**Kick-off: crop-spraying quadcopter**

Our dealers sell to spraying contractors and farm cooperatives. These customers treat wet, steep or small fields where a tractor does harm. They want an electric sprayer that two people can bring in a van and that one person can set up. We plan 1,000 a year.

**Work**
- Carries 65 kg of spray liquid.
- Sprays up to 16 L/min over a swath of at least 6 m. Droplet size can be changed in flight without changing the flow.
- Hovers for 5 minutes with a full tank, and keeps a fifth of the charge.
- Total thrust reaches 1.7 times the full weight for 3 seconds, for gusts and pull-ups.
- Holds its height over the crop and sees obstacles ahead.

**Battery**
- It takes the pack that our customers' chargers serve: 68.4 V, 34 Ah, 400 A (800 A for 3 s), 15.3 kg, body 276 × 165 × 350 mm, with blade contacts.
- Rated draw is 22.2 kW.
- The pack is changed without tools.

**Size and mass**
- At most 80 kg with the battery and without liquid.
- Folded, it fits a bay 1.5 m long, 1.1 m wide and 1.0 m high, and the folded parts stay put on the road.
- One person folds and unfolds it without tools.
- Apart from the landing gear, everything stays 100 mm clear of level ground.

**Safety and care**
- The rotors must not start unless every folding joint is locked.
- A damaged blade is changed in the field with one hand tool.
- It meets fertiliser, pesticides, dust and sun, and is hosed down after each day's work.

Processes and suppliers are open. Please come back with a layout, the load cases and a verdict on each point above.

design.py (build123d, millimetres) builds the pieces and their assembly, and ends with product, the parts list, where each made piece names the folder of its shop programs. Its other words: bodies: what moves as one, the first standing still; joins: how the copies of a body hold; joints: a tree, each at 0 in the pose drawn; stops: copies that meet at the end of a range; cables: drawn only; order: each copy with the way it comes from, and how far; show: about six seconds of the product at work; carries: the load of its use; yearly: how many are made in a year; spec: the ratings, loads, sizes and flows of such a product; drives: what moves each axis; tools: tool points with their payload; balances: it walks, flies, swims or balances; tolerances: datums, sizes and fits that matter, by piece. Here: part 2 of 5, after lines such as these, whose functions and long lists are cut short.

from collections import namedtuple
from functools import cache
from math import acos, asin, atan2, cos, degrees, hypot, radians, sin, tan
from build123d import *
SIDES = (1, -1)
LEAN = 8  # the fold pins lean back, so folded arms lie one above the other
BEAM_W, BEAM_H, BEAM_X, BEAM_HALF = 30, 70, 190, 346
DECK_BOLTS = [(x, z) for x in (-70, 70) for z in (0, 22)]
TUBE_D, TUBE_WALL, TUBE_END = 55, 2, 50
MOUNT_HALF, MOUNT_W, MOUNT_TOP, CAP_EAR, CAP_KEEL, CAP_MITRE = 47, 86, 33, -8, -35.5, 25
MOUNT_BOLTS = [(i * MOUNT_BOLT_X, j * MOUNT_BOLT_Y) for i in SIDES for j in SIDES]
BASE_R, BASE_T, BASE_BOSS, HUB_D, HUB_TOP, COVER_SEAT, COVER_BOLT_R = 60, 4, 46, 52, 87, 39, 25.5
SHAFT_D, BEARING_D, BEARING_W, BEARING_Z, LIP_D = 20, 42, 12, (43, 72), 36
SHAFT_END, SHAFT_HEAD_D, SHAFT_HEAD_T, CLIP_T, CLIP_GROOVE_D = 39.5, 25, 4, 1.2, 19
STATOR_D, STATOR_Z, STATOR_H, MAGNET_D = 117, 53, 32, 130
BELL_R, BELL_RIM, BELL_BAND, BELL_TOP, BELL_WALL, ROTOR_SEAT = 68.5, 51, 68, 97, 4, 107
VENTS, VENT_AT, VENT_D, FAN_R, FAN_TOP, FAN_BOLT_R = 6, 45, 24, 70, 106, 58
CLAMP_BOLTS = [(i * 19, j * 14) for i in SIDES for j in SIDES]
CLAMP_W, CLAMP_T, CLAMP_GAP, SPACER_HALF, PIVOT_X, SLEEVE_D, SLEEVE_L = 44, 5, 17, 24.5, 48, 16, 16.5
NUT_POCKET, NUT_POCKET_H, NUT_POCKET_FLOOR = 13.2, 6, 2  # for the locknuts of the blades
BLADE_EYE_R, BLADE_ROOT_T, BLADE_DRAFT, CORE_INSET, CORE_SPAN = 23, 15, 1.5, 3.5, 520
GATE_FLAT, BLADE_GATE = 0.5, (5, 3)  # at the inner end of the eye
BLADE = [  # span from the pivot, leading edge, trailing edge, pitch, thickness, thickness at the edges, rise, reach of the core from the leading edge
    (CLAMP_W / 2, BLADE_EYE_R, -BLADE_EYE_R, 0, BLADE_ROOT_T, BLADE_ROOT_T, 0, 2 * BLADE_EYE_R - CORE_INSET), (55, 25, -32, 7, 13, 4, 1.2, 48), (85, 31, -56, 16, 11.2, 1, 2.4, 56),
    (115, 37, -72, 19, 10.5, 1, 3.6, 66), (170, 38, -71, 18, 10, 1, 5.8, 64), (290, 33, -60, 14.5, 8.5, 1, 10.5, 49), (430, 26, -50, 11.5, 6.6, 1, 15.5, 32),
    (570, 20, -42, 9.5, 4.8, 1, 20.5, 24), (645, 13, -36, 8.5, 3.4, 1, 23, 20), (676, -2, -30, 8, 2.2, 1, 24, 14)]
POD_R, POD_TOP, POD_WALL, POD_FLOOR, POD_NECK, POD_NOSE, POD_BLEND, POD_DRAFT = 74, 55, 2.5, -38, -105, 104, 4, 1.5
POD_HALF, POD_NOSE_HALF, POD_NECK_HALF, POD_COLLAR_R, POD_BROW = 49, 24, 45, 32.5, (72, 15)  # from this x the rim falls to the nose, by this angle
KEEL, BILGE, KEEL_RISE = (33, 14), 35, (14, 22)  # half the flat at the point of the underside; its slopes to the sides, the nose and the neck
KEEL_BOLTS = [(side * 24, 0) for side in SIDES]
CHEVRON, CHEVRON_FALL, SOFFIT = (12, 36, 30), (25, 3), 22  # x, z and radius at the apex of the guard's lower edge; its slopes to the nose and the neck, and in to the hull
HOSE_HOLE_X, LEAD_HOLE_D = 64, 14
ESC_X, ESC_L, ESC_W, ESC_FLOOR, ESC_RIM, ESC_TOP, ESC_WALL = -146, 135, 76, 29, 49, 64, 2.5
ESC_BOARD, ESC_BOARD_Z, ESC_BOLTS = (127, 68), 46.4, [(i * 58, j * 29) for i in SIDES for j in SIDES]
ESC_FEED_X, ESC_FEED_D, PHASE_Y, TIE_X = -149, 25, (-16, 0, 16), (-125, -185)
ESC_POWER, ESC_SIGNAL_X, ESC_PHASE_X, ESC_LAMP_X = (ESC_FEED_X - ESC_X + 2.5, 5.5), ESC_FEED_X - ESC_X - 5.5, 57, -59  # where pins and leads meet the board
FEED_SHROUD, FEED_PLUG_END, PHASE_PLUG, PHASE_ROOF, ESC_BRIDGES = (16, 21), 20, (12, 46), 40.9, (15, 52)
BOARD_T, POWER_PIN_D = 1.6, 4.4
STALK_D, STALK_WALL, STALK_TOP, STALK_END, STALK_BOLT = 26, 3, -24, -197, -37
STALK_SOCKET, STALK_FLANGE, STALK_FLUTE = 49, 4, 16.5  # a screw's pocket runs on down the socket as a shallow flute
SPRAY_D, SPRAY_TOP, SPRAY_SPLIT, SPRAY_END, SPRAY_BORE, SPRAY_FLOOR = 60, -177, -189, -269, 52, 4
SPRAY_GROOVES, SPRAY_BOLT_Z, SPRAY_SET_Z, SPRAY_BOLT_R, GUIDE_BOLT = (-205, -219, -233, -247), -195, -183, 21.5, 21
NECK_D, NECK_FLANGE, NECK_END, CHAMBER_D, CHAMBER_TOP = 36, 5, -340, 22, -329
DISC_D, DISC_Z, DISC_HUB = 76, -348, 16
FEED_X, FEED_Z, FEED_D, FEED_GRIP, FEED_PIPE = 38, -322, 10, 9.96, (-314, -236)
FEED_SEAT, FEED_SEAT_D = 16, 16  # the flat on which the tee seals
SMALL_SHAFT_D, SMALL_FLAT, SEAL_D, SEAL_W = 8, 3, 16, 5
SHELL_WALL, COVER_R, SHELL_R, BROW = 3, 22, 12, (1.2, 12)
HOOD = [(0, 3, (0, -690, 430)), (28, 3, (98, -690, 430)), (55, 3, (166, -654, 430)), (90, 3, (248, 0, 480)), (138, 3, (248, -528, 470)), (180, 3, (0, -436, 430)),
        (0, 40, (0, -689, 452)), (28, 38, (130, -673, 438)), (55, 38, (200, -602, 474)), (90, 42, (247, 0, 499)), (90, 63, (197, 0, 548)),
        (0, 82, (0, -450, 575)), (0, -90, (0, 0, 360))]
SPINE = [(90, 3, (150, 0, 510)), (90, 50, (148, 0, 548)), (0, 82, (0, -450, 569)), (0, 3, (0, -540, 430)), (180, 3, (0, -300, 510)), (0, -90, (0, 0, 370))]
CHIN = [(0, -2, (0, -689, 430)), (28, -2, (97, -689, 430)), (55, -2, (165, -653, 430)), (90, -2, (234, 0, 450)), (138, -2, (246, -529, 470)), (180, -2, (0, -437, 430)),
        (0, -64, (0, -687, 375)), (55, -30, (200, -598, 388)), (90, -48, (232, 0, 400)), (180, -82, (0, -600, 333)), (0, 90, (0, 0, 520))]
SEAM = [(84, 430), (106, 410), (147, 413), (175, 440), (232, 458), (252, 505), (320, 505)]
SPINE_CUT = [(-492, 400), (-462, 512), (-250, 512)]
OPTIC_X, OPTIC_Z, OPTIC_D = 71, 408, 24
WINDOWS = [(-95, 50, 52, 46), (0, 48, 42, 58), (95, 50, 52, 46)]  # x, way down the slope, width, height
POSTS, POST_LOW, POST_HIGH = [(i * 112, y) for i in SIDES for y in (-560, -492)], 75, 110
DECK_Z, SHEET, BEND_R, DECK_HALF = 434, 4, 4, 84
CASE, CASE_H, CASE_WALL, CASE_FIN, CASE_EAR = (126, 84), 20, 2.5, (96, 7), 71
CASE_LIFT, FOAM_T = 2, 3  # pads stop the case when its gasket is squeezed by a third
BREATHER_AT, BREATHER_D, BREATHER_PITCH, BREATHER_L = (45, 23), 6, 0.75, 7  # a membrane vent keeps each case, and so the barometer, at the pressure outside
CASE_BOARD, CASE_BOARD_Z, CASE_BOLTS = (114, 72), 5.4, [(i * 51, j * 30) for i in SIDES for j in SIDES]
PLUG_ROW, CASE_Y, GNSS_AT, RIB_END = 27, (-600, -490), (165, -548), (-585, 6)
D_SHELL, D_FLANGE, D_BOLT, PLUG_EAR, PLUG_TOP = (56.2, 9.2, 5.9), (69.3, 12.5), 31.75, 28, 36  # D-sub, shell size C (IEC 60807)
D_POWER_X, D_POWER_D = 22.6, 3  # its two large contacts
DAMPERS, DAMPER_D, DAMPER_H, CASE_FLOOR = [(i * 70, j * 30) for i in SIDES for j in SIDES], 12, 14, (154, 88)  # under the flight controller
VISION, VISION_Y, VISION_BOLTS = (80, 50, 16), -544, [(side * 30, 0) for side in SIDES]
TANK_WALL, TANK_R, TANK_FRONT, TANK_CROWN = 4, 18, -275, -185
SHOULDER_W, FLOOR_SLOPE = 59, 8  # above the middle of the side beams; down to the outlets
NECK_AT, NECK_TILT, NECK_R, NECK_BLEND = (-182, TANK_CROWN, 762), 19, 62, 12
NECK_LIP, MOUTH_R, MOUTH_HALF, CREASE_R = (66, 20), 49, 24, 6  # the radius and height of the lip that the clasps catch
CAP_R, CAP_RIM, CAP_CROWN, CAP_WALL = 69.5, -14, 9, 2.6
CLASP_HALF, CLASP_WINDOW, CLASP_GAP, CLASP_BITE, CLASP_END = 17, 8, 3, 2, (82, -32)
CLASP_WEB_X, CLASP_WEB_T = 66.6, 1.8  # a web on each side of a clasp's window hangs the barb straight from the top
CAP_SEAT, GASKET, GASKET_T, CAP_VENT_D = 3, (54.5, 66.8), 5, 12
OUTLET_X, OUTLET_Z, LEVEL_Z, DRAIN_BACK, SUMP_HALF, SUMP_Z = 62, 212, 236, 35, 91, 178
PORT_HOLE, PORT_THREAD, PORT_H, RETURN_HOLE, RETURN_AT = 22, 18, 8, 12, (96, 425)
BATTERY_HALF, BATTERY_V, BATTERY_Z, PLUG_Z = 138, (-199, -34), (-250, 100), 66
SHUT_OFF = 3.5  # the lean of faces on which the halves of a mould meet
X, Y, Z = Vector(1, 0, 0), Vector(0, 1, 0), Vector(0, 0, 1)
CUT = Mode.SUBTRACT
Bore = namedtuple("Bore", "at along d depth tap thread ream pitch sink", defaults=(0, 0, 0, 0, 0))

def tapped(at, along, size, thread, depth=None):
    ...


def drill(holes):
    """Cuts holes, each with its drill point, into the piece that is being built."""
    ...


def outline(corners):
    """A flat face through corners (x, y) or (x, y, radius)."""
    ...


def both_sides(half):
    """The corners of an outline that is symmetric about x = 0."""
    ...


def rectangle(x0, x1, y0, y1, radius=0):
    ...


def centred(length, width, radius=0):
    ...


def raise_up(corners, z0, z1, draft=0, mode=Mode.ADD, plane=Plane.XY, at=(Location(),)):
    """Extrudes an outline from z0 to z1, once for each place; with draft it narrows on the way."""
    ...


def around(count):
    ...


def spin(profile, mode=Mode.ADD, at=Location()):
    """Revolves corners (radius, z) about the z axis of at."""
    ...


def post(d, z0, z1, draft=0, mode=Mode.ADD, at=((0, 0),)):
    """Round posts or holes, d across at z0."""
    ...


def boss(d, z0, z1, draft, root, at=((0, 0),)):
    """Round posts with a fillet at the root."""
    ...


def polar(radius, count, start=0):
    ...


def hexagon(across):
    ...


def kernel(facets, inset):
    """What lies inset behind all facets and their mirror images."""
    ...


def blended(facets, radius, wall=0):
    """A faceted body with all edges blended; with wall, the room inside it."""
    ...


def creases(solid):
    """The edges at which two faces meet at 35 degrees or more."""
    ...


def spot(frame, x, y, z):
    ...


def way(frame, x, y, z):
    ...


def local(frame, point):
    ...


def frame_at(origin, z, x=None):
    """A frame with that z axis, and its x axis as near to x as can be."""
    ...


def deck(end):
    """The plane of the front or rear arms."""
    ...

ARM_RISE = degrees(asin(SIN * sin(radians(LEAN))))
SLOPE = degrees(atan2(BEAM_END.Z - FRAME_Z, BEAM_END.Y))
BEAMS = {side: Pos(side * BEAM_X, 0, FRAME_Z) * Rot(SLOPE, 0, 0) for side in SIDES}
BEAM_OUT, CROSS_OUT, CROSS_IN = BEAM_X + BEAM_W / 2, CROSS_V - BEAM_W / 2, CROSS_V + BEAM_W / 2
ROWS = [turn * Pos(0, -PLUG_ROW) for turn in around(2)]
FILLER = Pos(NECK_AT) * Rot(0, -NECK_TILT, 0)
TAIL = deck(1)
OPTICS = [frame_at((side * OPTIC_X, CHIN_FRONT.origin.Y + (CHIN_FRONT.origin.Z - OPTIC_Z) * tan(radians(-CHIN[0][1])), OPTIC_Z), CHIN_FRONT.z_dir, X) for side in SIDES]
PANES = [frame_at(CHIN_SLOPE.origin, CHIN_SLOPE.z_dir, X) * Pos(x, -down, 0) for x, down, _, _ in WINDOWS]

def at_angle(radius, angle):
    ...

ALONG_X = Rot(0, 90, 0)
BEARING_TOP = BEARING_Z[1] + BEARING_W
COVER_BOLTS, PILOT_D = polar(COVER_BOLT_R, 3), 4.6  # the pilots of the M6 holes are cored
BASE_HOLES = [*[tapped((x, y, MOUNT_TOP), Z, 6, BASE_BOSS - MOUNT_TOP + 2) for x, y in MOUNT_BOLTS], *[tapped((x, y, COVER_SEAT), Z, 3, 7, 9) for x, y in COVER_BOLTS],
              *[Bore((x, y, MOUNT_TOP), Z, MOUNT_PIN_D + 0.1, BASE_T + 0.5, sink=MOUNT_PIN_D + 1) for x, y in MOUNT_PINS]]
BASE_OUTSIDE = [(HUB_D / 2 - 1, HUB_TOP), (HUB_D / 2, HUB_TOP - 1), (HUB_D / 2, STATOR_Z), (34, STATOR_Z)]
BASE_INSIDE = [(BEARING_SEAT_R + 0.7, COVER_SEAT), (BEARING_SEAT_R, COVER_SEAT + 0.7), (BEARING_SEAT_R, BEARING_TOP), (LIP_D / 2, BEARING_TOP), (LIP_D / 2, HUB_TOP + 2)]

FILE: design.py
@cache
def motor_base_casting():
    flange = MOUNT_TOP + BASE_T
    with BuildPart() as casting:
        spin([(32, MOUNT_TOP), (BASE_R + 0.5, MOUNT_TOP), (BASE_R + 0.3, flange), (35.5, flange, 1.5), (35, COVER_SEAT + 4, 1.5), (29.2, COVER_SEAT + 4, 1.5), (28.8, STATOR_Z + 0.6),
              (HUB_D / 2 + 1.2, STATOR_Z + 0.6), (HUB_D / 2 + 0.5, HUB_TOP + 0.5), (LIP_D / 2 - 0.7, HUB_TOP + 0.5), (LIP_D / 2 - 0.5, BEARING_TOP - 0.6),
              (BEARING_D / 2 - 1.5, BEARING_TOP - 0.6), (BEARING_D / 2 - 0.4, COVER_SEAT), (31.5, COVER_SEAT, 1)])
        post(13, flange - 1, BASE_BOSS, 3, at=MOUNT_BOLTS)
        post(PILOT_D, MOUNT_TOP, BASE_BOSS, 2.7, CUT, MOUNT_BOLTS)
        post(15, MOUNT_TOP, flange, -4, CUT, [p for a in (0, 90, 180, 270) for turn in (-14, 14) for p in polar(47, 1, a + turn)])
    return casting.part


@cache
def make_motor_base():
    with BuildPart() as base:
        add(motor_base_casting())
        spin([(0, HUB_TOP + 2), (0, HUB_TOP), *BASE_OUTSIDE, (34, HUB_TOP + 2)], CUT)
        spin([(0, COVER_SEAT), *BASE_INSIDE, (0, HUB_TOP + 2)], CUT)
        spin(rectangle(BASE_R, BASE_R + 2, MOUNT_TOP, BASE_BOSS), CUT)
        drill(BASE_HOLES)
    return base.part


SPACER_RING = rectangle(LIP_D / 2 + 0.5, BEARING_D / 2 - 0.1, BEARING_Z[0] + BEARING_W, BEARING_Z[1])
INNER_SPACER_RING = rectangle(SHAFT_D / 2 + 0.1, 13, BEARING_Z[0] + BEARING_W, BEARING_Z[1])


@cache
def make_bearing_spacer():
    with BuildPart() as spacer:
        spin(SPACER_RING)
    return spacer.part


@cache
def make_inner_spacer():
    """It backs the upper bearing's inner ring while the shaft is pressed in, so that the balls bear none of the force."""
    with BuildPart() as spacer:
        spin(INNER_SPACER_RING)
    return spacer.part


@cache
def make_bearing_cover():
    with BuildPart() as cover:
        spin([(0, COVER_SEAT - 3), (30, COVER_SEAT - 3), (30.2, COVER_SEAT), (BEARING_D / 2 - 0.2, COVER_SEAT), (BEARING_D / 2 - 0.4, BEARING_Z[0]),
              (LIP_D / 2 + 0.5, BEARING_Z[0]), (LIP_D / 2 + 0.1, COVER_SEAT - 0.8, 1), (0, COVER_SEAT - 0.8)])
        post(3.4, COVER_SEAT, COVER_SEAT - 3, -2, CUT, COVER_BOLTS)
    return cover.part


SHAFT_R, GROOVE = SHAFT_D / 2 + 0.005, (BEARING_Z[0] - CLIP_T - 0.1, BEARING_Z[0])
SHAFT = [(0, SHAFT_END), (SHAFT_R - 0.6, SHAFT_END), (SHAFT_R, SHAFT_END + 0.6), (SHAFT_R, BEARING_TOP + 1), (SHAFT_R + 0.02, BEARING_TOP + 2), (SHAFT_R + 0.02, ROTOR_SEAT),
         (SHAFT_HEAD_D / 2 - 0.03, ROTOR_SEAT), (SHAFT_HEAD_D / 2 - 0.03, ROTOR_SEAT + SHAFT_HEAD_T - 0.8), (SHAFT_HEAD_D / 2 - 0.8, ROTOR_SEAT + SHAFT_HEAD_T), (0, ROTOR_SEAT + SHAFT_HEAD_T)]


@cache
def make_motor_shaft():
    with BuildPart() as shaft:
        spin(SHAFT)
        spin(rectangle(CLIP_GROOVE_D / 2, SHAFT_D, *GROOVE), CUT)
    return shaft.part


FAN_BOLTS = polar(FAN_BOLT_R, 3, 30)
BELL_HOLES = [*[tapped((x, y, ROTOR_SEAT), -Z, 6, 16) for x, y in CLAMP_BOLTS], *[tapped((x, y, BELL_TOP), -Z, 3, BELL_WALL + 1) for x, y in FAN_BOLTS]]
MAGNET_TOP = STATOR_Z + STATOR_H + 1
BELL_SKIRT = [(MAGNET_D / 2 + 0.6, BELL_RIM), (MAGNET_D / 2, BELL_RIM + 0.6), (MAGNET_D / 2, MAGNET_TOP), (MAGNET_D / 2 - 4, MAGNET_TOP)]
BELL_BORE = [(SHAFT_D / 2 + 0.5, BEARING_TOP + 0.1), (SHAFT_D / 2, BEARING_TOP + 0.6), (SHAFT_D / 2, ROTOR_SEAT + 2)]


@cache
def rotor_bell_casting():
    under = BELL_TOP - BELL_WALL
    with BuildPart() as casting:
        spin([(MAGNET_D / 2 - 0.4, BELL_RIM), (BELL_R + 0.5, BELL_RIM), (BELL_R + 0.2, BELL_BAND), (BELL_R - 0.6, BELL_BAND + 1), (BELL_R - 1, BELL_TOP, 2), (14.8, BELL_TOP, 1), (14.4, ROTOR_SEAT + 0.5),
              (SHAFT_D / 2 - 1.3, ROTOR_SEAT + 0.5), (SHAFT_D / 2 - 0.4, BEARING_TOP + 0.1), (13, BEARING_TOP + 0.1), (13.6, under, 1.5), (MAGNET_D / 2 - 3, under, 1.5),
              (MAGNET_D / 2 - 2.6, MAGNET_TOP - 0.6), (MAGNET_D / 2 - 1.4, MAGNET_TOP - 0.6)])
        post(12, BELL_TOP - 1, ROTOR_SEAT + 0.5, 2, at=CLAMP_BOLTS)
        raise_up(rectangle(12, 20, -2, 2), BELL_TOP - 1, ROTOR_SEAT - 1, 2, at=[Rot(0, 0, degrees(atan2(y, x))) for x, y in CLAMP_BOLTS])
        post(PILOT_D, under, ROTOR_SEAT + 0.5, 2.5, CUT, CLAMP_BOLTS)
        post(VENT_D, under, BELL_TOP, 4, CUT, polar(VENT_AT, VENTS))
    return casting.part


@cache
def make_rotor_bell():
    with BuildPart() as bell:
        add(rotor_bell_casting())
        spin([*BELL_SKIRT, (MAGNET_D / 2 - 4, BELL_RIM)], CUT)
        spin([(0, BEARING_TOP + 0.1), *BELL_BORE, (0, ROTOR_SEAT + 2)], CUT)
        spin(rectangle(BELL_R, BELL_R + 2, BELL_RIM, BELL_BAND + 2), CUT)
        post(70, ROTOR_SEAT, ROTOR_SEAT + 2, mode=CUT)
        drill(BELL_HOLES)
    return bell.part


PIVOTS = [(side * PIVOT_X, 0) for side in SIDES]


@cache
def make_cooling_cover():
    """Its skirt shuts the middle, so its vanes draw their air up through the windings. Two pockets hold the blades' nuts against turning."""
    under, ledge, pockets = FAN_TOP - 2, FAN_TOP - NUT_POCKET_H, [Pos(at) for at in PIVOTS]
    with BuildPart() as vane:
        raise_up(both_sides([(0.65, BELL_TOP), (0.8, under, 0.8), (1.8, under), (1.8, under + 1)]), 36, BELL_R, plane=Plane.YZ)
        raise_up([(38.2, BELL_TOP), (BELL_R - 2.2, BELL_TOP), (BELL_R - 2, under + 1), (38, under + 1)], -3, 3, mode=Mode.INTERSECT, plane=Plane.XZ)
    with BuildPart() as cover:
        spin([(30.2, FAN_TOP), (FAN_R, FAN_TOP), (FAN_R - 0.1, under), (32.2, under, 0.8), (32, BELL_TOP), (30.4, BELL_TOP)])
        add([turn * vane.part for k, turn in enumerate(around(18)) if k % 9])
        boss(8, under, BELL_TOP, 2, 0.8, FAN_BOLTS)
        post(3.9, BELL_TOP, FAN_TOP, 1, CUT, FAN_BOLTS)
        raise_up(hexagon(NUT_POCKET + 5), under, ledge - NUT_POCKET_FLOOR, 1, at=pockets)
        raise_up(hexagon(NUT_POCKET), ledge, FAN_TOP, -0.6, CUT, at=pockets)
        post(NUT_POCKET - 0.8, ledge, ledge - NUT_POCKET_FLOOR, mode=CUT, at=PIVOTS)
    return cover.part


CLAMP_PLATE = centred(2 * PIVOT_X + CLAMP_W - 4, CLAMP_W, CLAMP_W / 2 - 4)
BLADE_Z = ROTOR_SEAT + CLAMP_T + CLAMP_GAP / 2


@cache
def make_clamp_plate():
    with BuildPart() as plate:
        raise_up(CLAMP_PLATE, 0, CLAMP_T)
        post(SHAFT_HEAD_D, 0, CLAMP_T, mode=CUT)
        post(6.6, 0, CLAMP_T, mode=CUT, at=CLAMP_BOLTS)
        post(8.2, 0, CLAMP_T, mode=CUT, at=PIVOTS)
    return plate.part


SPACER_HOLES = [Bore((x, y, CLAMP_GAP), -Z, 6.6, CLAMP_GAP + 1) for x, y in CLAMP_BOLTS]


@cache
def make_clamp_spacer():
    with BuildPart() as spacer:
        raise_up(centred(2 * SPACER_HALF, CLAMP_W), 0, CLAMP_GAP)
        drill(SPACER_HOLES)
    return spacer.part


SLEEVE_BORE = Bore((0, 0, SLEEVE_L), -Z, 8.2, SLEEVE_L + 1)


@cache
def make_blade_sleeve():
    """Shorter than the gap between the plates, so that the bolt sets the blade's friction."""
    with BuildPart() as sleeve:
        post(SLEEVE_D, 0, SLEEVE_L)
        drill([SLEEVE_BORE])
    return sleeve.part


def blade_rows(count=30):
    """Sections at steps that narrow toward root and tip, on smooth curves through the given ones."""
    rates = [[(v - u) / (b[0] - a[0]) for u, v in zip(a, b)] for a, b in zip(BLADE, BLADE[1:])]
    slopes = [rates[0], *([2 * p * q / (p + q) if p * q > 0 else 0 for p, q in zip(a, b)] for a, b in zip(rates, rates[1:])), rates[-1]]
    for i in range(count):
        span = BLADE[0][0] + (BLADE[-1][0] - BLADE[0][0]) * (i / (count - 1) + 4 * sin(radians(90 * i / (count - 1))) ** 2) / 5
        k = max(j for j in range(len(BLADE) - 1) if BLADE[j][0] <= span)
        h = BLADE[k + 1][0] - BLADE[k][0]
        t = (span - BLADE[k][0]) / h
        yield [(1 + 2 * t) * (1 - t) ** 2 * a + t * (1 - t) ** 2 * h * p + t * t * (3 - 2 * t) * b + t * t * (t - 1) * h * q for a, b, p, q in zip(BLADE[k], BLADE[k + 1], slopes[k], slopes[k + 1])]


# Thickest at a quarter of its chord, so that its mass lies well forward. It is stiff enough not to flutter under 2800 rpm.
AEROFOIL = [(0, 0), (0.04, 0.62), (0.12, 0.94), (0.25, 1), (0.5, 0.66), (0.75, 0.26), (1, 0)]  # share of the chord, share of the thickness


def core_thickness(thick):
    return 0.3 * thick + 1


def blade_line(row, hand, face, core=False):
    """The upper (1) or lower (-1) line of a section of the blade or its core, from the leading edge back."""
    span, lead, trail, pitch, thick, land, rise, reach = row
    camber = 0.035 * (lead - trail) * min(1, pitch / 7)
    front, back = lead, trail
    if core:
        front, back, thick, land = lead - CORE_INSET, lead - reach, core_thickness(thick), core_thickness(land)
    lean = land * tan(radians(BLADE_DRAFT)) * (face > 0)
    points = []
    for share, fullness in AEROFOIL:
        y = front - lean + (back - front + 2 * lean) * share
        u = (lead - y) / (lead - trail)
        points.append((span, hand * y, rise + y * tan(radians(pitch)) + 4 * camber * u * (1 - u) + face * (land + fullness * (thick - land)) / 2))
    return Edge.make_spline(points, parameters=[share ** 0.7 for share, _ in AEROFOIL])


def rows_of(core):
    return [row for row in blade_rows() if not core or row[0] < CORE_SPAN]


@cache
def blade_eye(core=False):
    """Solid, as it bears 7.3 kN at 2400 rpm."""
    r, half = (BLADE_EYE_R - CORE_INSET, core_thickness(BLADE_ROOT_T) / 2) if core else (BLADE_EYE_R, BLADE_ROOT_T / 2)
    with BuildPart() as eye:
        raise_up([(-r, -r, r), (CLAMP_W, -r), (CLAMP_W, r), (-r, r, r)], -half, half, BLADE_DRAFT)
        raise_up(rectangle(GATE_FLAT - r, CLAMP_W, -CLAMP_W, CLAMP_W), -half, half, 0.6, Mode.INTERSECT)
        split(bisect_by=Plane.YZ.offset(BLADE[0][0]), keep=Keep.BOTTOM)
        post(SLEEVE_D + 0.2, -BLADE_ROOT_T / 2, BLADE_ROOT_T / 2, -0.55, CUT)
    return eye.part


def blade_loft(hand, core=False):
    sections = []
    for row in rows_of(core):
        upper, lower = blade_line(row, hand, 1, core), blade_line(row, hand, -1, core)
        sections.append(Wire([upper, Edge.make_line(upper @ 1, lower @ 1), lower.reversed(), Edge.make_line(lower @ 0, upper @ 0)]))
    return Solid.make_loft(sections)


@cache
def make_blade_core(hand=1):
    # The solid blade is moulded in two shots, core first, so that no wall is too thick
    with BuildPart() as core:
        add(blade_eye(True))
        add(blade_loft(hand, True))
    return core.part


@cache
def core_with_stub(hand):
    """The skin closes over what is left of the core's gate."""
    end, low = GATE_FLAT + CORE_INSET - BLADE_EYE_R, -core_thickness(BLADE_ROOT_T) / 2
    with BuildPart() as core:
        add(make_blade_core(hand))
        raise_up(rectangle(end - 0.2, end + 1, -BLADE_GATE[0] / 2 - 0.1, BLADE_GATE[0] / 2 + 0.1), low, low + BLADE_GATE[1] + 0.1)
    return core.part


@cache
def make_blade(hand=1):
    with BuildPart() as blade:
        add(blade_eye())
        add(blade_loft(hand))
        add(core_with_stub(hand), mode=CUT)
    return blade.part


def underside(x_rise, y_rise, point):
    """A facet that looks down, and rises along x and y by these angles."""
    return Plane(point, z_dir=(tan(radians(x_rise)), tan(radians(y_rise)), -1))


def trimmed(solid, planes):
    """What lies a blend's radius behind the planes and their mirror images."""
    for plane in planes:
        for side in SIDES if abs(plane.z_dir.Y) > 1e-6 else (1,):
            origin, normal = (Vector(v.X, side * v.Y, v.Z) for v in (plane.origin, plane.z_dir))
            solid = solid.split(Plane(origin, z_dir=normal).offset(-POD_BLEND), keep=Keep.BOTTOM)
    return solid


def flank(x, y):
    """The normal of the line from (x, y) that touches the round of the guard."""
    return X.rotate(Axis.Z, degrees(atan2(y, x) + acos(POD_R / hypot(x, y)) * (1 if x > 0 else -1)))


POD_FLANKS, POD_STOCK = [flank(POD_NOSE, POD_NOSE_HALF), flank(POD_NECK, POD_NECK_HALF)], POD_TOP + 20
NOSE_FACE, NECK_FACE, NOSE_FLANK = (Plane(out * reach + Z * POD_TOP, z_dir=out - Z * tan(radians(lean)))
                                    for out, reach, lean in ((X, POD_NOSE, POD_DRAFT), (-X, -POD_NECK, SHUT_OFF), (POD_FLANKS[0], POD_R, POD_DRAFT)))
BILGES = [underside(0, 0, (0, 0, POD_FLOOR)), underside(0, BILGE, (0, KEEL[1], POD_FLOOR)), underside(KEEL_RISE[0], 0, (KEEL[0], 0, POD_FLOOR))]
NECK_BILGE = underside(-KEEL_RISE[1], 0, (-KEEL[0], 0, POD_FLOOR))
POD_RIM = underside(-POD_BROW[1], 0, (POD_BROW[0], 0, POD_TOP)).reverse()


def pod_guard():
    """It is round about the motor, drawn out to the nose and the neck, and undercut by a chevron on each side."""
    r = POD_R - POD_BLEND / cos(radians(POD_DRAFT)) + (POD_STOCK - POD_TOP) * tan(radians(POD_DRAFT))
    meet = (POD_FLANKS[0] + POD_FLANKS[1]) * (r / (1 + POD_FLANKS[0].dot(POD_FLANKS[1])))
    nose, neck = ((x, (r - x * out.X) / out.Y) for x, out in zip((POD_NOSE - POD_R + r, POD_NECK + POD_R - r - 5), POD_FLANKS))
    half = [nose, (meet.X, meet.Y, r), neck]
    soffit = Plane((CHEVRON[0], POD_R, CHEVRON[1]), x_dir=X, z_dir=(0, -1, -tan(radians(SOFFIT))))
    legs = [(reach, POD_BLEND - abs(reach) * tan(radians(fall))) for reach, fall in zip((150, -150), CHEVRON_FALL)]
    with BuildPart() as guard:
        add(Solid.extrude_taper(outline([*half, *((x, -y, *radius) for x, y, *radius in half[::-1])]), Z * (POD_STOCK - POD_FLOOR), POD_DRAFT).mirror(Plane.XY.offset(POD_STOCK / 2)))
        raise_up([legs[0], (0, POD_BLEND, CHEVRON[2]), legs[1], (-150, -150), (150, -150)], -40, 120, mode=CUT, plane=soffit)
        split(bisect_by=Plane.ZX)
        mirror(about=Plane.ZX)
    return trimmed(guard.part.solid(), [*BILGES, NECK_FACE])


def pod_hull():
    """Flat sides, and four slopes that run to a point under the motor."""
    block = Solid.make_box(400, 400, POD_STOCK + 100, Plane((-200, -200, -100)))
    sides = [underside(0, 87, (0, POD_HALF, 20)), Plane((-MOUNT_HALF - 6, POD_HALF, 20), z_dir=(-0.8, 1, -0.15)), NOSE_FLANK.offset(-6), NOSE_FACE.offset(-6), NECK_FACE.offset(-12)]
    return trimmed(block, [*BILGES, NECK_BILGE, *sides])


def trough(r, lean, top):
    """The right half of a round-bottomed slot whose sides lean out."""
    return [(0, -r / sin(radians(lean)), r), (r / cos(radians(lean)) + top * tan(radians(lean)), top)]


def pod_collar():
    return trimmed(Solid.extrude(Plane.YZ * outline(both_sides(trough(POD_COLLAR_R - POD_BLEND, POD_DRAFT, POD_STOCK))), X * (POD_NECK - 20)), [NECK_FACE])


@cache
def pod_body(wall=0):
    """The closed shape, with its edges blended; with wall, the room inside it."""
    with BuildPart() as body:
        add((pod_guard() + pod_hull() + pod_collar()).solid().offset_3d(None, POD_BLEND - wall))
        fillet(creases(body.part), POD_BLEND - POD_WALL + wall)
    return body.part


POD_SLOT = both_sides([*trough(TUBE_D / 2 + 0.5, POD_DRAFT, 23), (ESC_W / 2 + 0.6, 27, 2), (ESC_W / 2 + 1.6, POD_TOP + 5)])


@cache
def make_pod():
    with BuildPart() as pod:
        add(pod_body())
        add(pod_body(POD_WALL), mode=CUT)
        for rim in (Plane.XY.offset(POD_TOP), POD_RIM):
            split(bisect_by=rim, keep=Keep.BOTTOM)
        raise_up(POD_SLOT, POD_NECK - 5, POD_NECK + 12, mode=CUT, plane=Plane.YZ)
        post(5.5, POD_FLOOR - 1, CAP_KEEL + 1, mode=CUT, at=KEEL_BOLTS)
        post(LEAD_HOLE_D, POD_FLOOR - 1, CAP_KEEL + 1, mode=CUT)
        post(LEAD_HOLE_D + 2, POD_FLOOR, -15, -3, CUT, [(HOSE_HOLE_X, 0)])
    return pod.part


PHASE_Z = ESC_BOARD_Z - 3


@cache
def esc_tray_body(wall=0):
    """A closed tub, with a recess under its outer end for the motor's plug."""
    length, half = PHASE_PLUG[0], PHASE_PLUG[1] / 2 + 0.5 + wall
    with BuildPart() as body:
        raise_up(centred(ESC_L - 2 * wall, ESC_W - 2 * wall, 6 - wall), ESC_RIM, ESC_FLOOR + wall, 1.5)
        if wall:
            fillet(body.edges().group_by(Axis.Z)[0], wall / 2)
        raise_up(rectangle(ESC_PHASE_X - length / 2 - 0.3 - wall, ESC_L, -half, half, 1 + wall), PHASE_ROOF + wall, ESC_FLOOR, -1, CUT)
    return body.part


ESC_NOTCHES = [(-ESC_L / 2, 0, 2, ESC_BOARD_Z - 5)]
PHASE_PINS, FEED_PINS = [(ESC_PHASE_X, y) for y in PHASE_Y], [(ESC_POWER[0], side * ESC_POWER[1]) for side in SIDES]


def esc_notch(half, floor):
    return [(-half, floor, half - 0.5), (half, floor, half - 0.5), (half + 0.6, ESC_RIM + 1), (-half - 0.6, ESC_RIM + 1)]


@cache
def make_esc_tray():
    with BuildPart() as tray:
        for x in TIE_X:
            raise_up(rectangle(x - ESC_X - 1.5, x - ESC_X + 1.5, -20, 20), ESC_FLOOR + 1, 19.5, 1)
        spin(rectangle(0, TUBE_D / 2, -ESC_L, ESC_L), CUT, ALONG_X)
        add(esc_tray_body())
        flutes = [Pos(x, side * (ESC_W / 2 + 0.6)) for x in (-50, -30, -20, -10, 0, 10, 32) for side in SIDES]
        raise_up(centred(6, 4.4), ESC_FLOOR, ESC_RIM - 5, 1.5, CUT, at=flutes)
        add(esc_tray_body(ESC_WALL), mode=CUT)
        boss(7.6, ESC_FLOOR + ESC_WALL, ESC_BOARD_Z, 1, 1, ESC_BOLTS)
        post(3.8, ESC_BOARD_Z, ESC_FLOOR, 0.6, CUT, ESC_BOLTS)
        post(ESC_FEED_D, ESC_FLOOR - 1, ESC_FLOOR + 3, mode=CUT, at=[(ESC_FEED_X - ESC_X, 0)])
        post(POWER_PIN_D + 0.2, PHASE_ROOF, PHASE_ROOF + ESC_WALL, mode=CUT, at=PHASE_PINS)
        for x, y, half, floor in ESC_NOTCHES:
            raise_up(esc_notch(half, floor), x - 4, x + 4, mode=CUT, plane=Plane.YZ.shift_origin((0, y, 0)))
    return tray.part


EYE_ROOM, LID_PLATE = (10, 2.4), ESC_RIM + 5  # room in the lid above each soldered pin
LID_ROOM = rectangle(3 - ESC_L / 2, ESC_BRIDGES[0] - 1, 3 - ESC_W / 2, ESC_W / 2 - 3, 4)  # above the leads of the capacitors
ESC_LID_HOLES = [tapped((x, y, ESC_BOARD_Z + BOARD_T), Z, 3, 8, 10) for x, y in ESC_BOLTS]


@cache
def esc_lid_casting():
    with BuildPart() as lid:
        raise_up(centred(ESC_L, ESC_W, 6), ESC_RIM, LID_PLATE, 3)
        for length, rows in ((ESC_L - 6, (-2, -1, 0, 1, 2)), (ESC_L - 32, (-4, -3, 3, 4))):
            raise_up(centred(length, 2.8), LID_PLATE, ESC_TOP, 2.5, at=[Pos(0, 8.6 * k) for k in rows])
        raise_up(LID_ROOM, ESC_RIM, ESC_RIM + EYE_ROOM[1], 10, CUT)
        post(EYE_ROOM[0], ESC_RIM, ESC_RIM + EYE_ROOM[1], 10, CUT, PHASE_PINS)
        post(8, LID_PLATE, ESC_TOP - 3, 3, at=ESC_BOLTS)
        post(7.2, ESC_RIM + EYE_ROOM[1], ESC_BOARD_Z + BOARD_T, 4, at=ESC_BOLTS)
    return lid.part


@cache
def make_esc_lid():
    with BuildPart() as lid:
        add(esc_lid_casting())
        drill(ESC_LID_HOLES)
    return lid.part


def bare_board(size, holes, pins, pin_d):
    with BuildPart() as board:
        raise_up(centred(*size, 3), 0, BOARD_T)
        post(3.2, 0, BOARD_T, mode=CUT, at=holes)
        post(pin_d, 0, BOARD_T, mode=CUT, at=pins)
    return board.part


@cache
def make_esc_board():
    return bare_board(ESC_BOARD, ESC_BOLTS, FEED_PINS + PHASE_PINS, POWER_PIN_D)


# ---------------------------------------------------------------- atomizers

STALK_SQUARE = Rot(0, ARM_RISE, 0)  # the underside of the pod, seen from the upright stalk
STALK_MOUNT_HOLES = [Bore((0, 18, STALK_BOLT), -Y, 4.2, 37)]


STALK_SEATS = [STALK_SQUARE * Pos(x, y, -STALK_FLANGE) for x, y in KEEL_BOLTS]


@cache
def under_pod():
    """The point of the pod's underside, seen from the upright stalk."""
    point = Solid.make_box(200, 200, 100, Plane((-100, -100, POD_FLOOR)))
    return STALK_SQUARE * Pos(0, 0, -POD_FLOOR) * trimmed(point, [*BILGES, NECK_BILGE]).offset_3d(None, POD_BLEND)


@cache
def stalk_funnel():
    """The room in the mount, between the bosses of its screws."""
    with BuildPart() as funnel:
        spin([(0, 20), (30.5, 20), (29.6, 0, 3), (15.5, STALK_TOP + 3, 1.5), (0, STALK_TOP + 3)])
        post(15.5, 20, STALK_TOP, -2, CUT, [(seat.position.X, 0) for seat in STALK_SEATS])
    return funnel.part


@cache
def stalk_mount_moulding():
    """A cone that sits astride the pod's keel, with a pocket for each screw."""
    with BuildPart() as mount:
        spin([(0, 20), (33.5, 20), (32.6, -1, 6), (17.6, STALK_TOP, 6), (17, -STALK_SOCKET), (0, -STALK_SOCKET)])
        add([stalk_funnel(), under_pod()], mode=CUT)
        spin([(0, 0), (8.3, 0), (8, STALK_TOP), (STALK_D / 2 + 0.05, STALK_TOP), (STALK_D / 2 + 0.28, -STALK_SOCKET), (0, -STALK_SOCKET)], CUT)
        for seat in STALK_SEATS:
            room = abs(seat.position.X) - STALK_FLUTE
            pocket = Solid.revolve(Plane.XZ * outline([(0, 0), (5.2, 0), (room, STALK_TOP), (room + 0.3, -STALK_SOCKET), (0, -STALK_SOCKET)]), 360, Axis.Z)
            add((Pos(seat.position.X, 0) * pocket).split(Plane(seat), keep=Keep.BOTTOM), mode=CUT)
        post(6, 6, -10, mode=CUT, at=[(spot(seat, 0, 0, STALK_FLANGE / 2).X, 0) for seat in STALK_SEATS])
    return mount.part


@cache
def make_stalk_mount():
    with BuildPart() as mount:
        add(stalk_mount_moulding())
        drill(STALK_MOUNT_HOLES)
    return mount.part


STALK_HOLES = [Bore((0, STALK_D / 2, STALK_BOLT), -Y, 4.2, STALK_D + 1)]


@cache
def make_stalk():
    with BuildPart() as stalk:
        spin(rectangle(STALK_D / 2 - STALK_WALL, STALK_D / 2, STALK_END, STALK_TOP))
        drill(STALK_HOLES)
    return stalk.part


SPRAY_RADIALS = [Vector(x, y) for x, y in polar(1, 3, 60)]
SPRAY_SETS = [Vector(x, y) for x, y in polar(1, 2, 90)]
SPRAY_CAP_END = STALK_END - 4
SPRAY_CAP_OUTSIDE = [(SPRAY_BORE / 2 - 0.8, SPRAY_CAP_END), (SPRAY_BORE / 2 - 0.03, SPRAY_CAP_END + 0.8), (SPRAY_BORE / 2 - 0.03, SPRAY_SPLIT), (SPRAY_D / 2, SPRAY_SPLIT),
                     (SPRAY_D / 2, SPRAY_TOP - 2), (SPRAY_D / 2 - 2, SPRAY_TOP)]
SPRAY_CAP_INSIDE = [(STALK_D / 2 + 0.8, SPRAY_TOP), (STALK_D / 2 + 0.05, SPRAY_TOP - 0.8), (STALK_D / 2 + 0.05, STALK_END), (10, STALK_END), (10, SPRAY_CAP_END)]
SPRAY_CAP_HOLES = [*[tapped(out * (SPRAY_BORE / 2) + Z * SPRAY_BOLT_Z, -out, 3, 7) for out in SPRAY_RADIALS],
                   *[tapped(out * (SPRAY_D / 2) + Z * SPRAY_SET_Z, -out, 5, 19) for out in SPRAY_SETS],
                   *[tapped((x, y, SPRAY_TOP), -Z, 3, 7) for x, y in (at_angle(GUIDE_BOLT, 40), at_angle(GUIDE_BOLT, -40))]]


@cache
def make_atomizer_cap():
    with BuildPart() as cap:
        spin([*SPRAY_CAP_OUTSIDE, *SPRAY_CAP_INSIDE])
        drill(SPRAY_CAP_HOLES)
    return cap.part


SPRAY_BOLTS = polar(SPRAY_BOLT_R, 4, 45)

SPRAY_BODY_OUTSIDE = [(SPRAY_D / 2 - 2, SPRAY_END), (SPRAY_D / 2, SPRAY_END + 2), (SPRAY_D / 2, SPRAY_SPLIT)]
SPRAY_BODY_INSIDE = [(SPRAY_BORE / 2 + 0.6, SPRAY_SPLIT), (SPRAY_BORE / 2, SPRAY_SPLIT - 0.6), (SPRAY_BORE / 2, SPRAY_END + SPRAY_FLOOR), (12, SPRAY_END + SPRAY_FLOOR), (12, SPRAY_END)]
SPRAY_GROOVE = (3.15, 1.5)
SPRAY_BODY_HOLES = [*[Bore(out * (SPRAY_D / 2) + Z * SPRAY_BOLT_Z, -out, 3.4, 5) for out in SPRAY_RADIALS], *[Bore((x, y, SPRAY_END), Z, 3.4, SPRAY_FLOOR + 1) for x, y in SPRAY_BOLTS]]


@cache
def make_atomizer_body():
    with BuildPart() as body:
        spin([*SPRAY_BODY_OUTSIDE, *SPRAY_BODY_INSIDE])
        for z in SPRAY_GROOVES:
            spin(rectangle(SPRAY_D / 2 - SPRAY_GROOVE[1], SPRAY_D, z - SPRAY_GROOVE[0], z), CUT)
        drill(SPRAY_BODY_HOLES)
    return body.part


CHAMBER_OUTSIDE = [(NECK_D / 2 - 2, NECK_END), (NECK_D / 2, NECK_END + 2), (NECK_D / 2, SPRAY_END - NECK_FLANGE), (26, SPRAY_END - NECK_FLANGE), (26, SPRAY_END),
                   (11.95, SPRAY_END), (11.95, SPRAY_END + 2.4), (11.35, SPRAY_END + 3)]
CHAMBER_SEAT = [(SEAL_D / 2 + 0.5, SPRAY_END + 3), (SEAL_D / 2, SPRAY_END + 2.5), (SEAL_D / 2, SPRAY_END + 3 - SEAL_W), (6, SPRAY_END + 3 - SEAL_W)]
CHAMBER_ROOM = [(CHAMBER_D / 2, NECK_END), (CHAMBER_D / 2, CHAMBER_TOP), (6, CHAMBER_TOP)]
CHAMBER_HOLES = [tapped((FEED_SEAT, 0, FEED_Z), -X, 10, FEED_SEAT, FEED_SEAT + 2.3), *[Bore((x, y, SPRAY_END), -Z, 3.4, NECK_FLANGE + 1) for x, y in SPRAY_BOLTS]]


@cache
def make_feed_chamber():
    with BuildPart() as chamber:
        spin([*CHAMBER_OUTSIDE, *CHAMBER_SEAT, *CHAMBER_ROOM[::-1]])
        spin(rectangle(0, FEED_SEAT_D / 2, FEED_SEAT, NECK_D), CUT, Pos(0, 0, FEED_Z) * ALONG_X)
        drill(CHAMBER_HOLES)
    return chamber.part


def d_bore(z0, z1, play=0.05, mode=CUT, draft=0):
    """The flatted end of a small motor shaft, or the hole that it drives; with draft it opens toward z1."""
    r, flare = SMALL_SHAFT_D / 2 + play, tan(radians(draft))
    round_part = Solid.revolve(Plane.XZ * outline([(0, z0), (r, z0), (r + flare * (z1 - z0), z1), (0, z1)]), 360, Axis.Z)
    add(round_part.split(Plane((SMALL_FLAT + play, 0, z0), z_dir=(1, 0, -flare)), keep=Keep.BOTTOM), mode=mode)


@cache
def make_spray_disc():
    with BuildPart() as disc:
        spin([(0, DISC_Z), (20, DISC_Z), (DISC_D / 2, DISC_Z + 2), (DISC_D / 2 - 0.05, DISC_Z + 4), (20, DISC_Z + 2.5), (7.2, DISC_Z + 2.5, 1), (6.8, DISC_Z + DISC_HUB), (0, DISC_Z + DISC_HUB)])
        raise_up(rectangle(21, DISC_D / 2 - 1, -0.6, 0.6), DISC_Z + 2.2, DISC_Z + 5.2, 2, at=around(24))
        d_bore(DISC_Z + 3, DISC_Z + DISC_HUB, 0.02, draft=0.55)
        post(4.3, DISC_Z, DISC_Z + 3, mode=CUT)
    return disc.part


@cache
def make_feed_pipe():
    with BuildPart() as pipe:
        spin(rectangle(FEED_D / 2 - 1, FEED_D / 2, *FEED_PIPE))
    return pipe.part


GUIDE_T, GUIDE_BOLTS = 1.5, [at_angle(GUIDE_BOLT, side * 40) for side in SIDES]
GUIDE = [(10, -20, 3), (24, -20, 6), (FEED_X + 11, -9, 7), (FEED_X + 11, 9, 7), (24, 20, 6), (10, 20, 3), (10, 10, 1), (16, 6, 3), (16, -6, 3), (10, -10, 1)]


@cache
def make_hose_guide():
    with BuildPart() as guide:
        raise_up(GUIDE, 0, GUIDE_T)
        post(3.4, 0, GUIDE_T, mode=CUT, at=GUIDE_BOLTS)
        post(12, 0, GUIDE_T, mode=CUT, at=[(FEED_X, 0)])
    return guide.part


# ---------------------------------------------------------------- nose


@cache
def below_seam(lift=0):
    with BuildPart() as region:
        raise_up(both_sides([(320, 200), *[(x, z + lift) for x, z in SEAM[::-1]]]), 200, 800, plane=Plane.XZ)
    return region.part


@cache
def below_cover():
    with BuildPart() as region:
        add(below_seam(0.5))
        raise_up([(SPINE_CUT[0][0], 210), *SPINE_CUT, (SPINE_CUT[-1][0], 210)], -310, 310, plane=Plane.YZ)
    return region.part


@cache
def cover_body(wall=0):
    with BuildPart() as body:
        add(blended(HOOD, COVER_R, wall) + blended(SPINE, COVER_R, wall))
        fillet([edge for edge in creases(body.part) if edge.center().Z > SPINE_CUT[0][1]], SHELL_WALL + wall)
    return body.part


WELL_Z = DECK_Z + POST_HIGH


@cache
def make_nose_cover():
    """A raised rim runs along its seam."""
    with BuildPart() as cover:
        post(17, WELL_Z, 600, -2, at=POSTS)
        add(cover_body(SHELL_WALL / 2), mode=Mode.INTERSECT)
        add(cover_body() + (blended(HOOD, COVER_R, -BROW[0]) & below_seam(BROW[1])) - cover_body(SHELL_WALL))
        add(below_cover(), mode=CUT)
        post(11.5, WELL_Z + SHELL_WALL, 600, -2, CUT, POSTS)
        post(4.5, WELL_Z, WELL_Z + SHELL_WALL, mode=CUT, at=POSTS)
    return cover.part


@cache
def shell_body(wall=0):
    return blended(CHIN, SHELL_R, wall)


SEAT_Z = DECK_Z - SHEET - POST_LOW
PANE_BOLTS = [[(0, side * (height / 2 + 7)) if x else (side * (width / 2 + 6), 0) for side in SIDES] for x, _, width, height in WINDOWS]
SHELL_HOLES = [*[Bore(o.position, way(o, 0, 0, -1), OPTIC_D + 0.5, SHELL_WALL + 1) for o in OPTICS],
               *[Bore(spot(pane, x, y, 0), way(pane, 0, 0, -1), 3.4, SHELL_WALL + 1) for pane, bolts in zip(PANES, PANE_BOLTS) for x, y in bolts]]


@cache
def lower_shell_moulding():
    with BuildPart() as shell:
        post(17, SEAT_Z, 320, -2, at=POSTS)
        add(shell_body(SHELL_WALL / 2), mode=Mode.INTERSECT)
        add(shell_body() - shell_body(SHELL_WALL))
        add(below_seam(), mode=Mode.INTERSECT)
        post(11.5, SEAT_Z - SHELL_WALL, 320, -2, CUT, POSTS)
        post(4.5, SEAT_Z, SEAT_Z - SHELL_WALL, mode=CUT, at=POSTS)
        for pane, (_, _, width, height) in zip(PANES, WINDOWS):
            extrude(Pos(0, 0, -2) * pane * outline(centred(width, height, 4)), 8, dir=Z, mode=CUT)
    return shell.part


@cache
def make_lower_shell():
    with BuildPart() as shell:
        add(lower_shell_moulding())
        drill(SHELL_HOLES)
    return shell.part


DECK_FLANGE = deck(-1) * frame_at((0, CROSS_OUT, 0), -Y, X)
DECK_CORNER = DECK_FLANGE.position.Y - SHEET / cos(radians(LEAN)) + (DECK_Z - DECK_FLANGE.position.Z) * tan(radians(LEAN))  # where the inner faces meet
DECK_TOP = 32
DECK_PLAN = [(DECK_HALF, -440, 6), (128, -480, 10), (192, -522, 10), (192, -570, 10), (110, -645, 10)]
DECK_TAPPED = [*[(side * CASE_EAR, CASE_Y[1]) for side in SIDES], *[(x, CASE_Y[0] + y) for x, y in DAMPERS]]
CHIN_WAYS, CHIN_WAY_D, RADAR_WAY = [(side * 98, -605) for side in SIDES], 25, (0, -434)  # for leads from below
DECK_HOLES = [*[(x, y, 4.5) for x, y in POSTS], *[(side * GNSS_AT[0], GNSS_AT[1], 5.5) for side in SIDES], *[(*at, CHIN_WAY_D) for at in CHIN_WAYS], (*RADAR_WAY, LEAD_HOLE_D),
              *[(x, VISION_Y + y, 4.5) for x, y in VISION_BOLTS]]
DECK_DRILLED = [tapped((x, y, DECK_Z), -Z, 4, SHEET + 1.4) for x, y in DECK_TAPPED]


def bent_strip(corners, thickness, width, plane):
    """A strip of sheet, seen edge-on: its corners run along the inner face, with the metal to their right."""
    points = [Vector(c) for c in corners]
    rights = [(b - a).normalized().cross(Z) for a, b in zip(points, points[1:])]
    mitres = [rights[0], *((p + q) / (1 + p.dot(q)) for p, q in zip(rights, rights[1:])), rights[-1]]
    inner = [(p.X, p.Y, BEND_R * (0 < k < len(points) - 1)) for k, p in enumerate(points)]
    outer = [((p + m * thickness).X, (p + m * thickness).Y, (BEND_R + thickness) * (0 < k < len(points) - 1)) for k, (p, m) in enumerate(zip(points, mitres))]
    raise_up(inner + outer[::-1], *width, plane=plane)


@cache
def make_nose_deck():
    top = spot(DECK_FLANGE, 0, DECK_TOP, SHEET)
    with BuildPart() as plate:
        bent_strip([(-430, DECK_Z), (DECK_CORNER, DECK_Z), (top.Y, top.Z)], SHEET, (-DECK_HALF, DECK_HALF), Plane.YZ)
        raise_up(both_sides([(DECK_HALF, -425), *DECK_PLAN]), DECK_Z - SHEET, DECK_Z)
        for x, y, d in DECK_HOLES:
            post(d, DECK_Z - SHEET, DECK_Z, mode=CUT, at=[(x, y)])
        drill([*DECK_DRILLED, *[Bore(spot(DECK_FLANGE, x, z, SHEET), way(DECK_FLANGE, 0, 0, -1), 5.5, SHEET + 1) for x, z in DECK_BOLTS]])
    return plate.part


RIB_OUTLINE = [(RIB_END[0], DECK_Z), (DECK_CORNER - 6, DECK_Z), *[tuple(spot(DECK_FLANGE, 0, *at))[1:] for at in ((-11, SHEET), (DECK_TOP - 2, SHEET), (DECK_TOP - 2, SHEET + 14))],
               (RIB_END[0], DECK_Z + RIB_END[1], 3)]


@cache
def make_deck_rib():
    """Two are TIG-welded into the deck's angle. They lift the nose's first mode above the rotors' speeds."""
    with BuildPart() as rib:
        raise_up(RIB_OUTLINE, 0, SHEET)
    return rib.part


CASE_HOLES = [*[tapped((x, y, CASE_BOARD_Z + BOARD_T), Z, 3, 7.5, 9.5) for x, y in CASE_BOLTS],
              *[Bore(spot(row, side * D_BOLT, 0, CASE_H), -Z, 3.2, CASE_WALL + 1) for row in ROWS for side in SIDES],
              Bore((*BREATHER_AT, CASE_H), -Z, 5.2, CASE_WALL + 4, BREATHER_D, CASE_WALL + 2, pitch=BREATHER_PITCH)]
CASE_EARS, D_BOLTS = ([(side * x, 0) for side in SIDES] for x in (CASE_EAR, D_BOLT))
FLOOR_DRILLED = [tapped((x, y, SHEET), -Z, 4, SHEET + 1.4) for x, y in CASE_EARS]


@cache
def make_case_floor():
    """It closes the flight controller's case, and rides on four dampers."""
    with BuildPart() as floor:
        raise_up(centred(*CASE_FLOOR, 6), 0, SHEET)
        post(4.5, 0, SHEET, mode=CUT, at=DAMPERS)
        drill(FLOOR_DRILLED)
    return floor.part


def d_shell(play=0):
    x, y = (size / 2 + play for size in D_SHELL[:2])
    return both_sides([(x - 2 * y * tan(radians(10)), -y, 2.5 + play), (x, y, 2.5 + play)])


@cache
def case_body(wall=0):
    with BuildPart() as body:
        raise_up(centred(CASE[0] - 2 * wall, CASE[1] - 2 * wall, 7 - wall), 0, CASE_H - wall, 2.5)
        fillet(body.edges().group_by(Axis.Z)[-1], 3.5 - wall)
    return body.part


@cache
def board_case_casting():
    with BuildPart() as case:
        add(case_body())
        raise_up(centred(2 * CASE_EAR + 14, 16, 7), 0, 3, 3)
        add(case_body(CASE_WALL), mode=CUT)
        post(10, 0, -CASE_LIFT, 3, at=CASE_EARS)
        raise_up(centred(CASE_FIN[0], 2.6), CASE_H, CASE_H + CASE_FIN[1], 3, at=[Pos(0, 7 * k) for k in range(-2, 3)])
        post(7.6, CASE_H - 2, CASE_BOARD_Z + BOARD_T, 2.5, at=CASE_BOLTS)
        raise_up(d_shell(0.25), CASE_H - CASE_WALL, CASE_H, -3, CUT, at=ROWS)
        post(4.5, -CASE_LIFT, 3, -3, CUT, CASE_EARS)
    return case.part


@cache
def make_board_case():
    with BuildPart() as case:
        add(board_case_casting())
        drill(CASE_HOLES)
    return case.part


GASKET_EDGES = [centred(CASE[0] + grow, CASE[1] + grow, 7 + grow / 2) for grow in (2, -2 * CASE_WALL - 2)]


@cache
def make_case_gasket():
    with BuildPart() as gasket:
        raise_up(GASKET_EDGES[0], 0, FOAM_T)
        raise_up(GASKET_EDGES[1], 0, FOAM_T, mode=CUT)
    return gasket.part


D_POWER_PINS = [(side * D_POWER_X, row * PLUG_ROW) for row in (-1, 1) for side in SIDES]


@cache
def make_flight_board():
    """Its rear header has coaxial contacts in place of the large ones."""
    return bare_board(CASE_BOARD, CASE_BOLTS, D_POWER_PINS[:2], D_POWER_D)


@cache
def make_hub_board():
    return bare_board(CASE_BOARD, CASE_BOLTS, D_POWER_PINS, D_POWER_D)


@cache
def make_payload_board():
    return bare_board(CASE_BOARD, CASE_BOLTS, D_POWER_PINS, D_POWER_D)


# ---------------------------------------------------------------- tank and pumps

SHOULDER = (180, SLOPE - 90, tuple(spot(BEAMS[1], -BEAM_X, 0, SHOULDER_W)))
TANK_ENDS = [(0, 0, (0, TANK_FRONT, 0)), (180, -LEAN, tuple(spot(TAIL, 0, BATTERY_V[0] - 14, 0)))]
TANK_UPPER = [*TANK_ENDS, SHOULDER, (89, 0, (226, TANK_CROWN, 0)), (91, 0, (226, TANK_CROWN, 0)), (45, 0, (222, -240, 0)),
              (88, 48, (226, TANK_CROWN, 657)), (92, 48, (226, TANK_CROWN, 657)), (0, 88, (0, TANK_CROWN, 730)), (180, 89, (0, TANK_CROWN, 730)), (0, 62, (0, TANK_FRONT, 688)),
              (45, 48, (130, TANK_FRONT, 688))]
TANK_LOWER = [*TANK_ENDS, (91, 0, (155, TANK_FRONT, 0)), (180, FLOOR_SLOPE - 90, (0, TANK_FRONT, SUMP_Z + 10)), (103, -57, (155, TANK_FRONT, 252)),
              (0, 90 - SLOPE, tuple(spot(BEAMS[1], -BEAM_X, 0, SHOULDER_W + 2 * TANK_R + 2)))]
TANK_SUMP = [*TANK_ENDS, (90, 0, (SUMP_HALF, 0, 0)), (180, FLOOR_SLOPE - 90, (0, TANK_FRONT, SUMP_Z)), (0, 90, (0, 0, 400))]
UPRIGHT = (-FLOOR_SLOPE, -NECK_TILT, 0)  # stands the tank on its floor, square to which the mouth is cut
OUTLETS = [frame_at((side * OUTLET_X, TANK_FRONT, OUTLET_Z), -Y, X) for side in SIDES]
LEVEL_SENSOR = frame_at((0, TANK_FRONT, LEVEL_Z), -Y, X)
DRAIN = Pos(0, TANK_FRONT, SUMP_Z) * Rot(FLOOR_SLOPE, 0, 0) * frame_at((0, DRAIN_BACK, 0), -Z, X)
TANK_PORTS, RETURNS = [*OUTLETS, LEVEL_SENSOR, DRAIN], [frame_at((side * RETURN_AT[0], TANK_FRONT, RETURN_AT[1]), -Y, X) for side in SIDES]
TANK_HOLES = [Bore(local(FILLER, f.position), way(FILLER.inverse() * f, 0, 0, -1), d, TANK_WALL + 1) for d, frames in ((PORT_HOLE, TANK_PORTS), (RETURN_HOLE, RETURNS)) for f in frames]


@cache
def tank_body(wall=0):
    """The closed moulding about the axis of its neck; with wall, the room inside it."""
    hull = (kernel(TANK_UPPER, TANK_R) + kernel(TANK_LOWER, TANK_R) + kernel(TANK_SUMP, TANK_R)).solid().offset_3d(None, TANK_R - wall)
    with BuildPart() as body:
        add(FILLER.inverse() * hull)
        fillet(creases(body.part), CREASE_R + wall)
        lip_r, ledge = NECK_LIP[0] - wall, -NECK_LIP[1]
        spin([(0, -130), (NECK_R - wall, -130), (NECK_R - wall, ledge + 0.6 * wall), (lip_r, ledge + 1.35 * wall), (lip_r, -wall, CREASE_R - wall), (0, -wall)])
        fillet([edge for edge in creases(body.part) if edge.center().Z < -NECK_LIP[1] - 1], NECK_BLEND + wall)
    return body.part


@cache
def make_tank():
    with BuildPart() as tank:
        add(tank_body())
        add(tank_body(TANK_WALL), mode=CUT)
        spin(rectangle(0, MOUTH_R, -MOUTH_HALF, MOUTH_HALF), CUT, Rot(*UPRIGHT).inverse())
        drill(TANK_HOLES)
    return tank.part


CAP_TOP, CAP_BORE_R = CAP_SEAT + CAP_WALL, CAP_R - CAP_WALL
CLASP = [(CAP_R - 8, CAP_TOP), (CAP_R, CAP_TOP, 2), (CAP_R + 6, -12, 10), (CLASP_END[0] - 1.5, CLASP_END[1] + 7, 5), CLASP_END]  # its outer face
CLASP_INSIDE = [(CLASP_END[0] - CAP_WALL, CLASP_END[1]), (CLASP_END[0] - 4, CLASP_END[1] + 6.2, 2.5), (CAP_R + 3.5, -12.9, 12), (CAP_R - 2, CAP_SEAT, 1), (CAP_R - 8, CAP_SEAT)]
BARB_R = NECK_LIP[0] - CLASP_BITE
BARB = [(BARB_R, -NECK_LIP[1]), (CAP_R + 7.5, -NECK_LIP[1]), (CAP_R + 8.7, -NECK_LIP[1] - 3), (CAP_R + 2, -NECK_LIP[1] - 3, 1), (CAP_R - 2, -NECK_LIP[1] - 5.5, 0.8), (BARB_R, -NECK_LIP[1] - 0.8)]
CLASP_WEB = [(CLASP_WEB_X, CAP_SEAT), (CAP_R - 1, CAP_SEAT), (CAP_R + 5, -12), BARB[2], (CLASP_WEB_X + 0.6, BARB[2][1])]


def wedge(half, z0, z1, start):
    """A block from x = start outward, which is half wide at z0 and widens toward z1."""
    side = outline(both_sides([(half, z0), (half + abs(z1 - z0) * tan(radians(SHUT_OFF)), z1)]))
    return Solid.extrude(Plane.YZ.offset(start) * side, X * 60)


def clasp_window():
    """The steel that forms a barb comes down through it."""
    inner = Plane((BARB_R, 0, -NECK_LIP[1]), z_dir=(1, 0, tan(radians(SHUT_OFF))))
    return wedge(CLASP_WINDOW, -NECK_LIP[1], CAP_CROWN, BARB_R - 5).split(inner)


def clasp_gap():
    return wedge(CLASP_HALF + CLASP_GAP, CAP_SEAT, CLASP_END[1], NECK_R - 1)
